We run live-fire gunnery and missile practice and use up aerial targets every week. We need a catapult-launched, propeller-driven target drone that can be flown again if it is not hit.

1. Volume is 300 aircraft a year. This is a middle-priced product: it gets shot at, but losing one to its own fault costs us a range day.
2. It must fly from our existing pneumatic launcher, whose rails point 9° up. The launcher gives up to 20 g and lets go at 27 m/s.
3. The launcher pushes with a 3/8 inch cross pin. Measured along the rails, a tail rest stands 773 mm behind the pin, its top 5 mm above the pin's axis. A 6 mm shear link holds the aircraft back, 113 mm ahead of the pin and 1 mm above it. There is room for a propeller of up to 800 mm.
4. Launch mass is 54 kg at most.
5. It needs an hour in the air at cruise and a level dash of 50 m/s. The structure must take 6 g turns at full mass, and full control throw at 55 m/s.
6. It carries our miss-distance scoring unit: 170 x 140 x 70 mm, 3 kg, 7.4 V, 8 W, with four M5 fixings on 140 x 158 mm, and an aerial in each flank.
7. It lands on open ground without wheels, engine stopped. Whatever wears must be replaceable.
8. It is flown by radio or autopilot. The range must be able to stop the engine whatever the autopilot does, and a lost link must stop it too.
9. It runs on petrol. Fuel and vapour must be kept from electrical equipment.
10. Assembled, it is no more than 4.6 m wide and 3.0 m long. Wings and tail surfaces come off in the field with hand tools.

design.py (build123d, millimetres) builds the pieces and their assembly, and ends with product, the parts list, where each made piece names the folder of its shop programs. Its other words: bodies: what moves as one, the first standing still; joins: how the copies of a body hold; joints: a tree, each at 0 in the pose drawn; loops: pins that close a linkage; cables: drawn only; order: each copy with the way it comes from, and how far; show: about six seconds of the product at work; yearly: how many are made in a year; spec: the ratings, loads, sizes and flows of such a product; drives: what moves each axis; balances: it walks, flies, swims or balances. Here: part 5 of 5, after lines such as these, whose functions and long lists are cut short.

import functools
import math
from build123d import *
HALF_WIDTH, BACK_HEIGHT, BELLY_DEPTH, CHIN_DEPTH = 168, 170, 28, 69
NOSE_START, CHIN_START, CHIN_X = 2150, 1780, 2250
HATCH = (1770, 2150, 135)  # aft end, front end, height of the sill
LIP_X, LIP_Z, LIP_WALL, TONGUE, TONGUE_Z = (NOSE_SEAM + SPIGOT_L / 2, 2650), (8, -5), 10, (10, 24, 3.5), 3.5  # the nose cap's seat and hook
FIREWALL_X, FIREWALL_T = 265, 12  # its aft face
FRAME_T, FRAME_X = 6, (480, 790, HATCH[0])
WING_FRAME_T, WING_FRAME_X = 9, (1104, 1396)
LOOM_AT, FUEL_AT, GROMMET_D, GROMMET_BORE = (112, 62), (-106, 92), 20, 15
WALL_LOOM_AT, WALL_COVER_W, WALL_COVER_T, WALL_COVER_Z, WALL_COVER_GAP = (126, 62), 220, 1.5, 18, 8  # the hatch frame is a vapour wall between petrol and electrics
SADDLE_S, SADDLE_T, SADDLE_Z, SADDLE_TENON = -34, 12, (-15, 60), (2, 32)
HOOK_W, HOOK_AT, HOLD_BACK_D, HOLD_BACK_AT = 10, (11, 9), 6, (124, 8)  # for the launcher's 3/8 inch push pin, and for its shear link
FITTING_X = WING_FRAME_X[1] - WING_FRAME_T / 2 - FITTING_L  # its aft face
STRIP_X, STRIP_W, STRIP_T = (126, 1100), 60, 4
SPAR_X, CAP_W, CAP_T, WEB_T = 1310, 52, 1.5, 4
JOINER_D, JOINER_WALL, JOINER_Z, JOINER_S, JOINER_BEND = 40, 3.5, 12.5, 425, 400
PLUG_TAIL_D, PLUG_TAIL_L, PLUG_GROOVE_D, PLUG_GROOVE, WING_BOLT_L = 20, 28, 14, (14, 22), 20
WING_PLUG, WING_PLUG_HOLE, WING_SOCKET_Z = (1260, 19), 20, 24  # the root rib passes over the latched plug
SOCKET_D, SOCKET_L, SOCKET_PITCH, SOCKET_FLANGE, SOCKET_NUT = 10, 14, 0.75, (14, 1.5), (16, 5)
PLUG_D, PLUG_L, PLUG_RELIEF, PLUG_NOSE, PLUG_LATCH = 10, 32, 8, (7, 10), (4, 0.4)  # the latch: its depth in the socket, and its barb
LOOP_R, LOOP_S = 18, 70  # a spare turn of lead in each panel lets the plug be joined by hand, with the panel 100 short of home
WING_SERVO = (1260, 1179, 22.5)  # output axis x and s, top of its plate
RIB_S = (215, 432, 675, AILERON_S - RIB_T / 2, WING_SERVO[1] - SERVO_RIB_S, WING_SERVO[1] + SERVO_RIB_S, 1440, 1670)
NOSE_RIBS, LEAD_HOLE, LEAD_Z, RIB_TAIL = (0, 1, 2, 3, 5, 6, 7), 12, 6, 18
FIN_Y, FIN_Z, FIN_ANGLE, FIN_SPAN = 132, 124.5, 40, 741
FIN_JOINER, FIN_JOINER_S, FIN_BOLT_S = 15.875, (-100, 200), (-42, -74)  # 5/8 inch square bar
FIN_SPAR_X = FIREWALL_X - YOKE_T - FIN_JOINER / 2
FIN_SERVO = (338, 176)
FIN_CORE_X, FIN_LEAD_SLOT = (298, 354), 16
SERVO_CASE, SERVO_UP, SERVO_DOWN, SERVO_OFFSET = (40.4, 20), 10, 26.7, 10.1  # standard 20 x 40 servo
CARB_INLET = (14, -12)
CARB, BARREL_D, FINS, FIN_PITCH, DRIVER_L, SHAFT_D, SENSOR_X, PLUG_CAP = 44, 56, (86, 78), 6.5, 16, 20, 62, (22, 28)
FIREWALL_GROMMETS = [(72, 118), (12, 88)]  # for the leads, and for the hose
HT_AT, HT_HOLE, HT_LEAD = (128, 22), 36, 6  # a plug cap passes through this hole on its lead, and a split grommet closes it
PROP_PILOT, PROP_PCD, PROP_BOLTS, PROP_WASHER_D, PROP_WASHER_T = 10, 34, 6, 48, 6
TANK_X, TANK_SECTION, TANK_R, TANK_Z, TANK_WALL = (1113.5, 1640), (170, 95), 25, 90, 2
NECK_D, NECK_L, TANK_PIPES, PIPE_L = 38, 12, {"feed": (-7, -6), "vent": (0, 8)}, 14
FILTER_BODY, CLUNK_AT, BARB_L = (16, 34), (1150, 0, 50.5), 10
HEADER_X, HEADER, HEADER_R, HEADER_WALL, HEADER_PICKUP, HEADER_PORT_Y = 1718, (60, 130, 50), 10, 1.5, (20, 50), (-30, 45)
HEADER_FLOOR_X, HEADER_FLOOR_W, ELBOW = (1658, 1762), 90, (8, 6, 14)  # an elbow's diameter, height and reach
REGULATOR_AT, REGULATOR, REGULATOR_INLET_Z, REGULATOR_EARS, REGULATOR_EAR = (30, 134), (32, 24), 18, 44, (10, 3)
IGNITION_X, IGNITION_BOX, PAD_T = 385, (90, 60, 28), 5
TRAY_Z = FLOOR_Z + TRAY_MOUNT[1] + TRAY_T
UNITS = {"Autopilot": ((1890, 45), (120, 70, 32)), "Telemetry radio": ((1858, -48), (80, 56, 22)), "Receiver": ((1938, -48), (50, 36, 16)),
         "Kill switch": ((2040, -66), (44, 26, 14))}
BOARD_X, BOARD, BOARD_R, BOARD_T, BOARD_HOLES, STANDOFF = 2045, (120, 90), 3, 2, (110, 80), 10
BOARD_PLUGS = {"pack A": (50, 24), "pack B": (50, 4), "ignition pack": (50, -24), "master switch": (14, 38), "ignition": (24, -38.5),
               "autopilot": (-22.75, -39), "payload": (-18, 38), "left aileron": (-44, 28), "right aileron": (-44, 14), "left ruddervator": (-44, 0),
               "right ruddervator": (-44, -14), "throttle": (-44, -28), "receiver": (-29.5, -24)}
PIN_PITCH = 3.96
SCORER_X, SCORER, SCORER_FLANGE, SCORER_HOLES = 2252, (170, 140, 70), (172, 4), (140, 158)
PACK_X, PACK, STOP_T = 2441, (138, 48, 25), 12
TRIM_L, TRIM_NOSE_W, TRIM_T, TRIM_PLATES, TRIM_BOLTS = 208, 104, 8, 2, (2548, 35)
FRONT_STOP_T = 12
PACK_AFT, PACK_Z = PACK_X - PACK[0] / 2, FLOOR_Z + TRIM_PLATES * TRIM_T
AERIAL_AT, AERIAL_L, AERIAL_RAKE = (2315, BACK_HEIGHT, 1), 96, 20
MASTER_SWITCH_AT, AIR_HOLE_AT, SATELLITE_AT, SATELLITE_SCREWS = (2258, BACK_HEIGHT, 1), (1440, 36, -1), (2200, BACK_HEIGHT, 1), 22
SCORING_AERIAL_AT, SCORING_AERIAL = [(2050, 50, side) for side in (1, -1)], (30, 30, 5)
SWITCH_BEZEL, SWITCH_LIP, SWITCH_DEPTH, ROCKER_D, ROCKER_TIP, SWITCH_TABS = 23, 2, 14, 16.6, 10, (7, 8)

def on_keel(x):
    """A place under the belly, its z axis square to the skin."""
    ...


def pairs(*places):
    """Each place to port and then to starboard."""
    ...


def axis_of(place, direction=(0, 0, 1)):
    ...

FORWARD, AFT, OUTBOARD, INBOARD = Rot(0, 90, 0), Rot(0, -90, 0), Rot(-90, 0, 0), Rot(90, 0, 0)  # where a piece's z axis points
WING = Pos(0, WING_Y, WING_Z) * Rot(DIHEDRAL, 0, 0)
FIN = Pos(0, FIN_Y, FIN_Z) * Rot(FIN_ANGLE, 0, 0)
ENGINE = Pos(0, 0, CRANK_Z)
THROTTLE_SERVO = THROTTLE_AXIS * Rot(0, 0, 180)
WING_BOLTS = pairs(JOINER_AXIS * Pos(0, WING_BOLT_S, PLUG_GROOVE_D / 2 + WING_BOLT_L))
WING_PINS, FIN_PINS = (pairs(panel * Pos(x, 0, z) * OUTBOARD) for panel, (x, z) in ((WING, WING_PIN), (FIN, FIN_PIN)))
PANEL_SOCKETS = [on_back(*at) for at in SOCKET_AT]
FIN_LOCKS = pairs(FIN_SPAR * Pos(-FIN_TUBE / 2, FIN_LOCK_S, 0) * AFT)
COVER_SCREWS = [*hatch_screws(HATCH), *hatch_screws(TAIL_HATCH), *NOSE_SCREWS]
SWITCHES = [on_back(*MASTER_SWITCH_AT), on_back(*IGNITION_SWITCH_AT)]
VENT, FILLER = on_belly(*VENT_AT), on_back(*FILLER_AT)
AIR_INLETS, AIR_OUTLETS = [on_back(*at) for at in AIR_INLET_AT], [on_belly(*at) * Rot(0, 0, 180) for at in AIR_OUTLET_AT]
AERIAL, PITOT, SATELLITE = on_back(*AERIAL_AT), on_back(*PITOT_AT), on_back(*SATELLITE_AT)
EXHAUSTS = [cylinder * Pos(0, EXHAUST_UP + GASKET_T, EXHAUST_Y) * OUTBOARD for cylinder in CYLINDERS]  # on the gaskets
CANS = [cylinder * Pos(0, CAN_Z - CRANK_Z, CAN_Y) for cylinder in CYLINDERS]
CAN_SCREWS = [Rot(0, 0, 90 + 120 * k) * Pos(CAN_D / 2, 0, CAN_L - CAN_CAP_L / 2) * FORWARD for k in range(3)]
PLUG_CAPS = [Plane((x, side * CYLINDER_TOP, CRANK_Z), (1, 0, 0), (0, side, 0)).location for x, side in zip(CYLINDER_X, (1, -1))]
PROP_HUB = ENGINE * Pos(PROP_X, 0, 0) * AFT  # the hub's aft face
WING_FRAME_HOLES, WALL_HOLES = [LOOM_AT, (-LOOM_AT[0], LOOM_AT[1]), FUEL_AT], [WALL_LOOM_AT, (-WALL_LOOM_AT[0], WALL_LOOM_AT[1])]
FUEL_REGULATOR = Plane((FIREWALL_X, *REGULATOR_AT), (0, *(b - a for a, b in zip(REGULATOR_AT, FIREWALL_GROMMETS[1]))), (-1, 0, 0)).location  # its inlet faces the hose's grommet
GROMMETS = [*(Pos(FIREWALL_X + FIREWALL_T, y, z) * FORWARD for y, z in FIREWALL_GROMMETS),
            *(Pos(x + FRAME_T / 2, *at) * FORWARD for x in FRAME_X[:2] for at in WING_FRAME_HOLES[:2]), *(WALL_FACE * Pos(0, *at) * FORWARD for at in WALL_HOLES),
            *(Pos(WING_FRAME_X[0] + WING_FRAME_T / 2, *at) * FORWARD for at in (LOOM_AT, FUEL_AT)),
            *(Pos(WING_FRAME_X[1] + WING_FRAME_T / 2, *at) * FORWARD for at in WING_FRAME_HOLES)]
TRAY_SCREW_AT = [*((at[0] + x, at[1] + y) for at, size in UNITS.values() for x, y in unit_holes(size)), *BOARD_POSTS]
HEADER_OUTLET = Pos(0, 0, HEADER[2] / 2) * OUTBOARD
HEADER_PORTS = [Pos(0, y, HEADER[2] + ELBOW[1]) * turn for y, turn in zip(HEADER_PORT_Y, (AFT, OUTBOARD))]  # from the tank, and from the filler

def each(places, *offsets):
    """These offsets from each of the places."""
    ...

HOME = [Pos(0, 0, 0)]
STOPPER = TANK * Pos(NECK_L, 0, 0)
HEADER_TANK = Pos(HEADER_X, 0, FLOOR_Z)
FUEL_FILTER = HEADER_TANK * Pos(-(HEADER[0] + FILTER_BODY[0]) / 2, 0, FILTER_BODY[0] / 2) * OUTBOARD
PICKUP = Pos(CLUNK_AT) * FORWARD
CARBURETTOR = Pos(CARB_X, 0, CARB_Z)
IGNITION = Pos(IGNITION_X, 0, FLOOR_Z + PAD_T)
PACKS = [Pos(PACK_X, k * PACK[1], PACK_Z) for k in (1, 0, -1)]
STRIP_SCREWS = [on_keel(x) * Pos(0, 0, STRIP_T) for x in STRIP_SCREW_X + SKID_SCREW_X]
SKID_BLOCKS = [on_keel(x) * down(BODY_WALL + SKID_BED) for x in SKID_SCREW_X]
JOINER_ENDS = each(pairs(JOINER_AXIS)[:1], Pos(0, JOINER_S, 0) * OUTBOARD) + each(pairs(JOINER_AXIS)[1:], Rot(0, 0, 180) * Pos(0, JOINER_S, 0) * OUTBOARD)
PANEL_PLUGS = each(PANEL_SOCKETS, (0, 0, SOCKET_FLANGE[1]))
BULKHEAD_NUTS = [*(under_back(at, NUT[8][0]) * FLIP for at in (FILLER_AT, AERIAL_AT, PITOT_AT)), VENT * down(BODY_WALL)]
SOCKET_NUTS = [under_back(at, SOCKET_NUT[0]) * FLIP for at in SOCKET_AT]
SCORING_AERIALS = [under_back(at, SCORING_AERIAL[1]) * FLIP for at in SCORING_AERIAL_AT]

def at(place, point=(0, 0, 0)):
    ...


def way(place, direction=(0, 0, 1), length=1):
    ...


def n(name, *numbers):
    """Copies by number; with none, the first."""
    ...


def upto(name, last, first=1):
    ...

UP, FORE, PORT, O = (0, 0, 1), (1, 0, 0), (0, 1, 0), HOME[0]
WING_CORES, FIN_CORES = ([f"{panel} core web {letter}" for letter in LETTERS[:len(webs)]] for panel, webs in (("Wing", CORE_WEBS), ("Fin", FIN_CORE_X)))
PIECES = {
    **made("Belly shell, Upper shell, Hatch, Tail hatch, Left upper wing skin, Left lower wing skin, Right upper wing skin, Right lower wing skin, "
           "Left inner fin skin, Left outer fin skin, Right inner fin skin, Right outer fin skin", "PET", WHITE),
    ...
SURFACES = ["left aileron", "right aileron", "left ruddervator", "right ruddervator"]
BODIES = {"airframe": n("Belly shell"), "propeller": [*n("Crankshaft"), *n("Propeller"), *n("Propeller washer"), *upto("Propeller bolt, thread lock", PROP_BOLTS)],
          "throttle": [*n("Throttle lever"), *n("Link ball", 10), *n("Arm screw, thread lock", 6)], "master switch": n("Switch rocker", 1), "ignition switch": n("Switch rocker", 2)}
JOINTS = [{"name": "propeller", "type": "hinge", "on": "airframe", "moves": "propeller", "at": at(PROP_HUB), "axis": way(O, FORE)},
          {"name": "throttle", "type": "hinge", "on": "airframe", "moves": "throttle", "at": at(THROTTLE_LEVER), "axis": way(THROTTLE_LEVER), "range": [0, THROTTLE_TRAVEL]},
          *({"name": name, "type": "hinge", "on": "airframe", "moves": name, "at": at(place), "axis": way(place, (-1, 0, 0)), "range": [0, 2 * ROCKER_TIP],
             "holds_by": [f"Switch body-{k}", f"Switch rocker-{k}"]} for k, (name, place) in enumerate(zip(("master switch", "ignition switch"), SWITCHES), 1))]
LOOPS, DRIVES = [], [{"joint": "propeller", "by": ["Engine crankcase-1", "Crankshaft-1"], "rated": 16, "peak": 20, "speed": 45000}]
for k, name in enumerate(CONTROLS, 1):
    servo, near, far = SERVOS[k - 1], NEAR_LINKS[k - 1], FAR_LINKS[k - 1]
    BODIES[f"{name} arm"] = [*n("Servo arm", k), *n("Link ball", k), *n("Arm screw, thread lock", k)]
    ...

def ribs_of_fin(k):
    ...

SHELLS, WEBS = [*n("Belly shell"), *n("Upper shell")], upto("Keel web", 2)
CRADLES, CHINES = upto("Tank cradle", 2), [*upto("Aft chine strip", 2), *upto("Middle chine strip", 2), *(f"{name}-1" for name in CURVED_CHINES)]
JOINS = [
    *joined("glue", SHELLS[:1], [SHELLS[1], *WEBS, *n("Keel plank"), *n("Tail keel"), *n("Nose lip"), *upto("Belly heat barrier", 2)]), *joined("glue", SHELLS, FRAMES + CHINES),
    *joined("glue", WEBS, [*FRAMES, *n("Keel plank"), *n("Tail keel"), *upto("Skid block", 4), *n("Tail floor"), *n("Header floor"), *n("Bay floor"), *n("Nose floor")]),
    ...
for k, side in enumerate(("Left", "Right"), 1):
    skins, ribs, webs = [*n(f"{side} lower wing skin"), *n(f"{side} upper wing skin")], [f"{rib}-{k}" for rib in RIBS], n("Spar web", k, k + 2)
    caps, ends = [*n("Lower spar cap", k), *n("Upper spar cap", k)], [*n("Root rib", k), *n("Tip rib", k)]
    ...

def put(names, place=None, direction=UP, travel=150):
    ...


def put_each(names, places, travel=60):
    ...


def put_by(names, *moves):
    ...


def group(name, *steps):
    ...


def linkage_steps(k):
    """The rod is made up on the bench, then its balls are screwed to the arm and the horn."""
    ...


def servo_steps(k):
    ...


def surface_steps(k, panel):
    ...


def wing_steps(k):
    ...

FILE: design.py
def fin_steps(k):
    side, fin, inward = ("Left", "Right")[k - 1], pairs(FIN)[k - 1], (0, 2 * k - 3, 0)
    return group(f"{side.lower()} fin", put(n(f"{side} outer fin skin")), put(n("Fin spar", k), fin),
                 put([*n("Fin hinge strip", k), *ribs_of_fin(k)], fin), put([f"{name}-{k}" for name in FIN_CORES], fin),
                 put(n("Fin pin", k), fin, inward, 60), put(n(f"{side} inner fin skin"), fin), put(n("Fin tape", k), fin, FORE, 40), *surface_steps(k + 2, fin))


def silencer_steps(k):
    can, port = CANS[k - 1], EXHAUSTS[k - 1]
    return [group(f"silencer {k}", put(n("Silencer flange", k)), put(n("Silencer stub", k), port), put(n("Silencer can", k), port), put(n("Silencer cap", k), can),
                  *put_each(upto("Silencer cap screw, thread lock", 3 * k, 3 * k - 2), each([can], *CAN_SCREWS))),
            put(n("Exhaust gasket", k), port), put([f"@silencer {k}"], port), put(n("Silencer bolt, thread lock", 2 * k - 1, 2 * k), port)]


DOWN, BACKWARD = (0, 0, -1), (-1, 0, 0)
ORDER = [
    # The keel, the chine strips and the frames, which are halved over the keel, are bonded into the belly.
    put(n("Belly shell")), put(n("Keel plank"), O), group("tail keel", put(n("Tail keel")), put(upto("Rivet nut", 2), O, DOWN, 30)), put(["@tail keel"], O),
    put(WEBS, O), put([*upto("Tee nut M4", 5), *upto("Launch bush", 4), *upto("Skid block", 4)], O),
    *put_each(upto("Tee nut M4", 9, 6), SKID_BLOCKS), put(n("Launch backing plate"), O),
    put([*CHINES[:2], *CHINES[4:6], *n("Nose lip")], O), put([*CHINES[2:4], *CHINES[6:]], O),
    group("firewall", put(n("Firewall")), put(upto("Tee nut M6", 8), O, FORE, 40), put(n("Fin yoke"), O, BACKWARD, 40)), put(["@firewall"], O, UP, 250),
    group("vapour wall", put(n("Hatch frame")), put(upto("Tee nut M4", 15, 10), O, BACKWARD, 40), put(n("Tank bay seal"), O, FORE, 40)),
    put(["@vapour wall"], O, UP, 250), put([*upto("Frame", 2), *n("Bay frame"), *CRADLES], O, UP, 250),
    group("centre section", put(n("Wing joiner")), *(put(n("Joiner saddle", k), pairs(WING)[k - 1], (0, 3 - 2 * k, 0), 500) for k in (1, 2)),
          put(n("Aft wing frame"), O, BACKWARD, 40), put(n("Front wing frame"), O, FORE, 40)), put(["@centre section"], O, UP, 250),
    *put_each(upto("Joiner plug", 2), JOINER_ENDS),
    put(upto("Grommet", len(GROMMETS)), O, FORE, 15), *put_each([*n("Louvre", 3, 4), *n("Fuel nipple"), *n("Bulkhead nut", 4)], [*AIR_OUTLETS, VENT, BULKHEAD_NUTS[3]], 30),
    put([*n("Launch fitting"), *n("Wear strip"), *n("Chin skid")], O, DOWN), put([*upto("Launch bolt, thread lock", 4), *upto("Strip screw, nylon patch", 7)], O, DOWN),
    *put_each(upto("Strip screw, nylon patch", 11, 8), STRIP_SCREWS[-4:]),
    put([*upto("Cradle liner", 4), *n("Tank pad")], O, FORE, 30),

    put_by([*n("Fuel tank"), *n("Tank stopper"), *n("Fuel pickup")], (HATCH[1] - TANK_X[0] + 30, 0, 0), (0, 0, 200)), {"put": upto("Tank strap", 2), "in_place": "wound"},
    *(put(n(name), O, UP, 250) for name in ("Tail floor", "Ignition pad", "Header floor", "Header tank", "Fuel filter")), {"put": n("Header strap"), "in_place": "wound"},
    put(n("Fuel regulator"), O, BACKWARD, 60), put(upto("Regulator screw", 2), O, BACKWARD, 60),
    group("bay floor", put(n("Bay floor")), *(put([*n("Tray mount stud", 2 * k - 1, 2 * k), *n("Tray mount rubber", k)], O) for k in range(1, 5)),
          put(upto("Washer M4", 4), O, DOWN), put(upto("Lock nut M4", 4), O, DOWN)), put(["@bay floor"], O, UP, 250),
    put_by(n("Tank bay cover"), (10, 0, 0), (0, 0, 200)), put(upto("Tank bay screw, nylon patch", 6), O, FORE, 40),
    group("nose floor", put(n("Nose floor")), put(upto("Tee nut M5", 4), O, DOWN), put([*n("Battery stop"), *n("Scoring unit")], O), put(upto("Scoring unit screw, nylon patch", 4), O),
          *put_each(upto("Trim plate", TRIM_PLATES), HOME * TRIM_PLATES, 100), put(n("Front battery stop"), O), put(upto("Trim bolt", 2), O),
          put(upto("Washer M6", 2), O, DOWN), put(upto("Lock nut M6", 2), O, DOWN)), put(["@nose floor"], O, UP, 250),
    # Leads and hoses are laid, and the back is fitted out and closes the body. Its fittings are joined up from the hatch, with the cover off and the tank drawn forward.
    group("back", put(n("Upper shell")), put([*upto("Hatch rail", 2), *upto("Tail hatch rail", 2), *n("Nose spigot")], O, DOWN, 200),
          *put_each(upto("Insert", len(COVER_SCREWS)), COVER_SCREWS, 20), *(put([*n("Switch body", k), *n("Switch rocker", k)], SWITCHES[k - 1]) for k in (1, 2)),
          *put_each([*n("Fuelling valve"), *n("Pitot tube"), *upto("Louvre", 2), *upto("Panel socket", 4)], [FILLER, PITOT, *AIR_INLETS, *PANEL_SOCKETS]), put([*n("Aerial base"), *n("Aerial whip")], AERIAL),
          *put_each([*upto("Bulkhead nut", 3), *upto("Socket nut", 4)], BULKHEAD_NUTS[:3] + SOCKET_NUTS, 30), *put_each(upto("Scoring aerial", 2), SCORING_AERIALS, 30),
          put(n("Satellite aerial"), SATELLITE, DOWN, 30), put(n("Screw M3, nylon patch", 5, 6), SATELLITE)),
    put(["@back"], O, UP, 300), put([*n("Shroud heat barrier"), *upto("Belly heat barrier", 2)], O, BACKWARD, 200),
    *(put(n("Fin joiner", k), pairs(FIN)[k - 1], (0, 3 - 2 * k, 0), 200) for k in (1, 2)), put([*upto("Fin dowel", 4), *upto("Fin joiner bolt, thread lock", 4)], O, BACKWARD, 200),
    *(put(n(f"{side} fin fairing"), pairs(FIN)[k - 1], (0, 3 - 2 * k, 0), 250) for k, side in enumerate(("Left", "Right"), 1)),
    # The ignition goes in through the tail hatch. Its caps are passed aft through the firewall, and hang on their leads until the engine is on.
    put(n("Ignition unit"), O, UP, 250), {"put": n("Ignition strap"), "in_place": "wound"}, put(upto("Split grommet", 2), O, FORE, 15),
    # The engine is built up on its plate, with its mounts, servo and silencers, and bolted on as one.
    group("engine", put(n("Engine plate")), put(n("Throttle servo mount"), O, FORE, 40), put(upto("Throttle mount screw, thread lock", 2), O, BACKWARD, 40), *servo_steps(5),
          put(n("Engine mount rubber", 1, 3, 5, 7), O, FORE, 30), put(n("Engine mount rubber", 2, 4, 6, 8), O, BACKWARD, 30), put(upto("Engine stand-off", 4), O, FORE, 40),
          put([*n("Engine crankcase"), *upto("Engine cylinder", 2), *n("Carburettor"), *n("Throttle lever"), *n("Air filter"), *n("Crankshaft")], O, BACKWARD, 60),
          put(upto("Engine bolt, thread lock", 4), O, FORE, 60), *linkage_steps(5), *silencer_steps(1), *silencer_steps(2)),
    put_by(["@engine"], (-70, 0, 0), (0, 0, 20), (-150, 0, 0)), put(upto("Washer M6", 6, 3), O, BACKWARD, 250), put(upto("Engine mount bolt, thread lock", 4), O, BACKWARD, 250),
    *(put([*n("Spark plug cap", k), *n("Spark plug boot", k)], PLUG_CAPS[k - 1], UP, 60) for k in (1, 2)),
    group("tray", put(n("Equipment tray")), put([*(copy for name in UNITS for copy in n(name)), *upto("Standoff", 4)], O), put(upto("Tray screw, nylon patch", len(TRAY_SCREW_AT)), O, DOWN),
          put(n("Power board"), O), put(upto("Screw M3, nylon patch", 4), O)), put(["@tray"], O, UP, 200), put(upto("Lock nut M4", 8, 5), O, UP, 200),
    *(put_by([pack], (0, 0, FRONT_STOP_T + 1), (12, 0, 0), (0, 0, 150)) for pack in upto("Battery pack", 3)), {"put": n("Battery strap"), "in_place": "wound"},
    put([*n("Hatch"), *n("Tail hatch")], O), group("nose", put(n("Nose cap")), put(n("Nose tongue"), O, DOWN)), put_by(["@nose"], (TONGUE[0] + 4, 0, 0), (0, 0, 200)),
    *put_each(upto("Cover screw, nylon patch", len(COVER_SCREWS)), COVER_SCREWS, 30), {"put": upto("Hatch tape", 2), "in_place": "wound"},
    # Wings, fins and propeller. Each plug is latched by hand, in full view, before its panel is slid home over it.
    *(step for k, side in enumerate(("left", "right"), 1) for step in (
        wing_steps(k), put(n("Panel plug", k), PANEL_PLUGS[k - 1], UP, 40), put([f"@{side} wing"], WING_PINS[k - 1], UP, JOINER_S + PLUG_TAIL_L + 30), put(n("Wing bolt, nylon patch", k), WING_BOLTS[k - 1]),
        fin_steps(k), put(n("Panel plug", k + 2), PANEL_PLUGS[k + 1], UP, 40), put([f"@{side} fin"], FIN_PINS[k - 1], UP, FIN_JOINER_S[1] + 30),
        put(n("Fin lock screw, nylon patch", k), FIN_LOCKS[k - 1], UP, 40))),
    *(put(names, PROP_HUB, UP, 60) for names in (n("Propeller"), n("Propeller washer"), upto("Propeller bolt, thread lock", PROP_BOLTS))),
]


def cable(d, finish, *stops):
    """Each stop is a point and the cable's direction there."""
    return {"d": d, "finish": finish, "through": [["airframe", at(O, tuple(point)), way(O, tuple(Vector(direction).normalized()))] for point, direction in stops]}


def leaving(place, point, direction=UP):
    return (place * Pos(point)).position, axis_of(place, direction)


def entering(place, point, direction=UP):
    return (place * Pos(point)).position, -axis_of(place, direction)


def mirrored(stops, side):
    return [tuple(Vector(v.X, side * v.Y, v.Z) for v in map(Vector, stop)) for stop in stops]


def from_board(plug, pin=0):
    return leaving(Pos(BOARD_X + pin * PIN_PITCH / 2, 0, TRAY_Z + STANDOFF + BOARD_T), BOARD_PLUGS[plug])


def loom(strand, *stations):
    """One of the six strands through the port grommets, going aft."""
    spot = (Rot(0, 0, 60 * strand) * Pos(4.5, 0)).position
    return [((x + end, y + spot.X, z + spot.Y), BACKWARD) for x in stations for y, z in [WALL_LOOM_AT if x == HATCH[0] else LOOM_AT] for end in (12, -12)]


def over_units(strand, side=1):
    """Where a strand comes out to the wall."""
    return mirrored([((1850, LOOM_AT[0] - 2, 76 + 3.2 * strand), (-1, 0.3, -0.15))], side)


def to_aerials(side):
    """Forward below the hatch rail, and through the bay frame's window."""
    return mirrored([((1960, 104, 90), (1, 0, 0.3)), ((2070, 98, 106), FORE), ((HATCH[1], 70, 130), (1, -0.3, 0.2))], side)


def board_to_loom(plug, strand, side=1):
    """Up from the plug, over the units, and out to the wall."""
    (x, y, _), z = from_board(plug)[0], 80 + 3.2 * strand
    return [from_board(plug), ((x - 28, y + side * 10, z), (-1, side * 0.5, 0)), *over_units(strand, side)]


def spare_turn(centre):
    return [leaving(centre * Rot(0, 0, 90 * k), (LOOP_R, 0, k - 2), PORT) for k in range(5)]


def through_firewall(k, up):
    y, z = FIREWALL_GROMMETS[k]
    return [((FIREWALL_X + x, y, z + up), BACKWARD) for x in (FIREWALL_T + 4, -4)]


def switch_tab(k, side):
    return SWITCHES[k], (0, side * SWITCH_TABS[0] / 2, -SWITCH_DEPTH - SWITCH_TABS[1]), DOWN


def tank_pipe(name):
    return leaving(STOPPER, (PIPE_L + 3, *TANK_PIPES[name]), FORE)


def unit_face(name, x, y, z):
    """A point on a unit's side, in shares of its size, and the way out of it."""
    (middle, size), out = UNITS[name], [v if abs(v) == 1 else 0 for v in (x, y, 0)]
    return Pos(*middle, TRAY_Z), (x * size[0] / 2, y * size[1] / 2, z * size[2]), tuple(out)


LEAD, RED, BLACK, HOSE = "black plastic", "red plastic", "black rubber", "#d8c840 plastic"
TO_WING, TO_TAIL = (FRAME_X[2], WING_FRAME_X[1]), (FRAME_X[2], *WING_FRAME_X[::-1], FRAME_X[1], FRAME_X[0])
SOCKET_TAIL, STARBOARD = (0, 0, -SOCKET_L), (0, -1, 0)
BOX_SIDE, BOX_END, FILTER_BARB = IGNITION_BOX[1] / 2, IGNITION_BOX[0] / 2, FILTER_BODY[1] / 2 + BARB_L

# Rails, all on the power board:
#   servo rail     7.4 V, 6 A working, 33 A with all five servos stalled at 6 A; either of packs A and B bears it alone, through 4 mm2 leads, a 40 A fuse and an ideal diode.
#                  Its transistor is on unless the master switch is closed, so a bouncing contact or a broken lead leaves the power on
#   logic rail     5 V, 0.9 A, from a 2 A converter with its own fuse and diode to each of the two packs; it needs 5.3 V, and a stall on one flat pack leaves 5.5 V.
#                  It feeds the receiver by a plug of its own, and the autopilot, and through that the telemetry radio
#   ignition rail  7.4 V, 1 A; its own pack, a 2 A fuse, and in series the normally open relay that the autopilot holds, the kill switch and the outside ignition switch
# Each servo has its driver and encoder inside, and a lead of 3 x 0.5 mm2 from its own plug and 7 A fuse; the pulses come from the autopilot.
# The scoring unit hangs on the servo rail through a 3 A fuse; it has an aerial in each flank, and reports through the autopilot to the telemetry radio.
# Each pack has one lead, which is fused where it meets the board. The packs come out under the nose cap, and are charged away from the aircraft.
# The Hall sensor goes to the ignition unit; the aerials and the pitot hose go to the radio and the autopilot.
# The kill switch has a channel of the receiver to itself. It opens on the range's command, on loss of the link and on loss of its pulse, whatever the autopilot does.
# The engine also stops if the ignition switch is opened, or the autopilot drops the relay, as it does when the servo rail is lost.
# The in-line plugs of the servos and the packs, the ties that hold the loom at each frame, and the wire round each hose end are not drawn
CABLES = [
    *(lead for k, side in enumerate((1, -1)) for lead in (
        cable(3, LEAD, *board_to_loom(SURFACES[k], 4, side), *mirrored([*loom(4, *TO_WING), ((SPAR_X, 102, 54), (-1, -0.1, -0.15)), ((1271, 102, 32), (-0.7, 0.1, -0.7)),
                                                                        leaving(WING, (WING_PLUG[0], SADDLE_S - SADDLE_T / 2, JOINER_Z), PORT), entering(PANEL_SOCKETS[0], SOCKET_TAIL, DOWN)], side)),
        cable(3, LEAD, *mirrored([leaving(PANEL_PLUGS[0], (0, 0, PLUG_L)), *spare_turn(WING * Pos(WING_PLUG[0], LOOP_S, 10) * AFT),
                                  *(leaving(WING, (WING_PLUG[0], s, LEAD_Z), PORT) for s in RIB_S[:5]),
                                  leaving(WING, (WING_PLUG[0], WING_SERVO[1] - SERVO_CASE[1] / 2, LEAD_Z + 1), PORT)], side)),
        cable(3, LEAD, *board_to_loom(SURFACES[k + 2], k), *loom(k, *TO_TAIL), *[((432, 40, 70), (-0.2, -1, 0))][:k],
              *mirrored([((370, 62, 66), (-1, 0.4 * k - 0.3, 0)), entering(PANEL_SOCKETS[2], SOCKET_TAIL, DOWN)], side)),
        cable(3, LEAD, *mirrored([leaving(PANEL_PLUGS[2], (0, 0, PLUG_L)), *spare_turn(FIN * Pos(sum(FIN_CORE_X) / 2, LOOP_S, 0)),
                                  leaving(FIN, (FIN_SERVO[0], FIN_SERVO[1] - SERVO_CASE[1] / 2, -1), PORT)], side)),
        cable(HT_LEAD, BLACK, *mirrored([leaving(IGNITION, (-25, BOX_SIDE, 14), PORT), *(((FIREWALL_X + x, *HT_AT), BACKWARD) for x in (FIREWALL_T + 8, -4))], side),
              entering(PLUG_CAPS[k], (PLUG_CAP[0], 0, PLUG_CAP[1] / 2), FORE)))),
    cable(3, LEAD, *board_to_loom("throttle", 2), *loom(2, *TO_TAIL), ((380, 62, 104), (-1, -0.1, 0.4)), *through_firewall(0, 3), ((230, 46, 146), (-0.4, -1, 0.2)), ((212, 14, 148), (-0.2, -1, -0.4)),
          entering(THROTTLE_SERVO, (0, -SERVO_CASE[1] / 2, -22), STARBOARD)),
    *(cable(2, colour, from_board("ignition", pin), ((2082 + 2 * pin, -56 - 2 * pin, 66 + 2 * pin), (0.4, -1, -0.3)), entering(*unit_face("Kill switch", 1, -0.3 * pin, 0.5))) for colour, pin in ((RED, -1), (LEAD, 1))),
    cable(2, RED, leaving(*unit_face("Kill switch", -1, 0.3, 0.5)), ((1982, -52, 78), (-0.4, 0.6, 1)), *over_units(3), *loom(3, *TO_TAIL[:-1]), ((680, 98, 80), (-1, 0, 0.2)), entering(*switch_tab(1, 1))),
    cable(2, RED, leaving(*switch_tab(1, -1)), ((600, 98, 76), (-1, 0, -0.2)), *loom(3, FRAME_X[0]), entering(IGNITION, (25, BOX_SIDE, 18), PORT)),
    cable(2, LEAD, leaving(*unit_face("Kill switch", -1, -0.3, 0.5)), ((1978, -58, 82), (-0.4, 0.6, 1)), *over_units(5), *loom(5, *TO_TAIL), entering(IGNITION, (31, BOX_SIDE, 12), PORT)),
    cable(3, LEAD, leaving(IGNITION, (-BOX_END, 22, 20), BACKWARD), ((312, 52, 85), (-0.3, 0.4, 1)), *through_firewall(0, -3),
          ((190, 46, 98), (-1, -0.2, -0.15)), ((110, 38, 86), (-1, -0.1, -0.25)), entering(ENGINE, (SENSOR_X, 7, 28), PORT)),
    *(cable(2, RED, from_board("master switch", side), ((2110, 18 + 4 * side, 124), FORE), ((MASTER_SWITCH_AT[0] - 46, 4 * side, 124), FORE),
            entering(*switch_tab(0, side))) for side in (-1, 1)),
    *(cable(5, RED, leaving(pack, (-PACK[0] / 2, 0, PACK[2] - 6), BACKWARD), ((PACK_AFT - 22, pack.position.Y, 80), UP), ((PACK_AFT - 50, pack.position.Y, 106), BACKWARD),
            ((HATCH[1], BOARD_PLUGS[plug][1], 106), BACKWARD), (from_board(plug)[0], DOWN)) for pack, plug in zip(PACKS, ("pack A", "pack B", "ignition pack"))),
    cable(3, LEAD, from_board("payload"), ((2070, 48, 84), FORE), ((SCORER_X - SCORER[0] / 2, 48, 76), FORE)),
    cable(3, LEAD, ((SCORER_X - SCORER[0] / 2, 56, 60), BACKWARD), entering(*unit_face("Autopilot", 1, 0.2, 0.8))),
    *(cable(2.5, LEAD, ((SCORER_X - SCORER[0] / 2, side * 62, 44), BACKWARD), ((HATCH[1] - 10, side * 76, 46), (-1, side, 0)), entering(aerial, (SCORING_AERIAL[0] / 2, 0, 3), FORE))
      for side, aerial in zip((1, -1), SCORING_AERIALS)),
    cable(4, "grey plastic", from_board("autopilot"), ((2005, -10, 74), (-0.7, 0.7, 0)), entering(*unit_face("Autopilot", 1, -0.5, 0.6))),
    cable(3, LEAD, leaving(*unit_face("Receiver", 0, 1, 0.6)), entering(*unit_face("Autopilot", 0.8, -1, 0.3))),
    cable(3, LEAD, from_board("receiver"), ((1996, -32, 74), (-1, -0.3, 0)), entering(*unit_face("Receiver", 1, 0.5, 0.5))),
    cable(3, LEAD, leaving(*unit_face("Receiver", 0.5, -1, 0.5)), ((1990, -94, 42), FORE), entering(*unit_face("Kill switch", -0.5, -1, 0.5))),
    cable(3, LEAD, leaving(*unit_face("Telemetry radio", 0, 1, 0.5)), entering(*unit_face("Autopilot", -0.5, -1, 0.3))),
    cable(2.5, LEAD, leaving(*unit_face("Telemetry radio", 0.6, -1, 0.5)), *to_aerials(-1), ((AERIAL_AT[0] - 53, -26, 130), (1, 0.35, 0)), entering(AERIAL, (0, 0, -12), DOWN)),
    cable(2.5, LEAD, leaving(*unit_face("Autopilot", 0.3, 1, 0.8)), *to_aerials(1), entering(SATELLITE, (0, 18, -10), PORT)),
    # Hoses: pitot; pickup, header tank, filter, regulator and carburettor; vent and filler. The tank is filled and emptied through the header tank.
    # Every joint lies in the tank bay or behind the firewall; one unbroken length runs through the tail.
    cable(4, "clear", leaving(PITOT, (0, 0, -16), DOWN), entering(*unit_face("Autopilot", 1, 0.6, 0.6))),
    cable(6, HOSE, leaving(STOPPER, (-PIPE_L - 3, *TANK_PIPES["feed"]), BACKWARD), ((1450, 0, CLUNK_AT[2]), BACKWARD), entering(PICKUP, (0, 0, 20))),
    cable(6, HOSE, tank_pipe("feed"), entering(HEADER_TANK * HEADER_PORTS[0], (0, 0, ELBOW[2]))),
    cable(6, HOSE, leaving(HEADER_TANK * HEADER_OUTLET, (0, 0, HEADER[1] / 2 + BARB_L)), ((1699, 98, 32), (-1, 0, -0.45)), (FUEL_FILTER.position + (0, 75, 0), STARBOARD), entering(FUEL_FILTER, (0, 0, FILTER_BARB))),
    cable(6, HOSE, leaving(FUEL_FILTER, (0, 0, -FILTER_BARB), DOWN), ((1660, -92, 46), (-0.8, -0.4, 0.8)), ((1590, *FUEL_AT), BACKWARD), *(((x, *FUEL_AT), BACKWARD) for x in WING_FRAME_X[::-1]),
          *(((x, *WING_FRAME_HOLES[1]), BACKWARD) for x in FRAME_X[1::-1]), ((380, -96, 78), (-1, 0.4, 0.1)), ((326, -36, 88), (-0.6, 1, 0)), *through_firewall(1, 0)[:1],
          ((FIREWALL_X, *FIREWALL_GROMMETS[1]), BACKWARD), entering(FUEL_REGULATOR, (REGULATOR[0] / 2 + BARB_L, 0, REGULATOR_INLET_Z), FORE)),
    cable(6, HOSE, leaving(FUEL_REGULATOR, (0, 0, REGULATOR[1] + BARB_L)), entering(CARBURETTOR, (CARB / 2 + BARB_L, *CARB_INLET), FORE)),
    cable(6, HOSE, tank_pipe("vent"), ((1694, 30, 100), PORT), ((1664, 82, 82), (-0.7, 0.3, -0.8)), ((1632, 76, 24), (-0.4, -0.2, -1)), entering(VENT, (0, 0, -16), DOWN)),
    cable(6, HOSE, leaving(HEADER_TANK * HEADER_PORTS[1], (0, 0, ELBOW[2])), entering(FILLER, (0, 0, -16), DOWN)),
]

product = {
    "name": "Catapult-launched V-tail target drone", "yearly": 300,
    "pieces": PIECES, "bodies": BODIES, "joins": JOINS, "joints": JOINTS, "loops": LOOPS, "drives": DRIVES, "balances": True,
    "cables": CABLES, "order": ORDER,
    "show": [{"move": {"master switch": 20, "ignition switch": 20}, "seconds": 0.4},
             {"move": {"propeller": 360, "throttle servo": 20, "left aileron servo": 28, "right aileron servo": 28}, "seconds": 1.2, "steady": True},
             {"move": {"propeller": 1080, "throttle servo": 45, "left aileron servo": -28, "right aileron servo": -28, "left ruddervator servo": 40, "right ruddervator servo": -40}, "seconds": 1.5, "steady": True},
             {"move": {"propeller": 2160, "throttle servo": 75, "left aileron servo": 0, "right aileron servo": 0, "left ruddervator servo": -40, "right ruddervator servo": 40}, "seconds": 1.5, "steady": True},
             {"move": {"propeller": 3600, "left ruddervator servo": 0, "right ruddervator servo": 0}, "seconds": 1.4, "steady": True}],
    "spec": {"grams": 37000,  # estimated: 34 kg empty, and the 3 kg scoring unit that it carries
             "volts": 7.4, "watts": 57, "run_hours": 1,
             "flows": [{"of": "petrol", "bar": 2.1, "in": at(Pos(CLUNK_AT), (-18, 0, 0)), "out": at(CARBURETTOR, (CARB / 2, *CARB_INLET)), "bore": 3}],  # the surge at launch
             # 6 g in a turn and 20 g at launch, at 54 kg. Each wing's lift is spread over its skin, and here acts at one point
             "loads": [*({"on": f"Lower spar cap-{k}", "newtons": 1590, "way": way(lift), "at": at(lift)} for k, lift in enumerate(pairs(WING * Pos(SPAR_X, 830, 0)), 1)),
                       {"on": "Launch fitting-1", "newtons": 10600, "way": way(O, FORE), "at": at(O, (FITTING_X + HOOK_AT[0] + HOOK_W / 2, 0, -BELLY_DEPTH - HOOK_AT[1]))},
                       # The launch's nose-up couple, between hook and tail rest; full ruddervator at 55 m/s; 3 g on the chin
                       {"on": "Wear strip-1", "newtons": 1450, "way": way(O), "at": at(O, (FRAME_X[0], 0, -BELLY_DEPTH - STRIP_T))},
                       *({"on": f"Fin spar-{k}", "newtons": 345, "way": way(lift), "at": at(lift)} for k, lift in enumerate(pairs(FIN * Pos(FIN_SPAR_X, FIN_SPAN / 2, 0)), 1)),
                       {"on": "Chin skid-1", "newtons": 900, "way": way(O), "at": at(on_keel(CHIN_X), (0, 0, STRIP_T))}]},
}
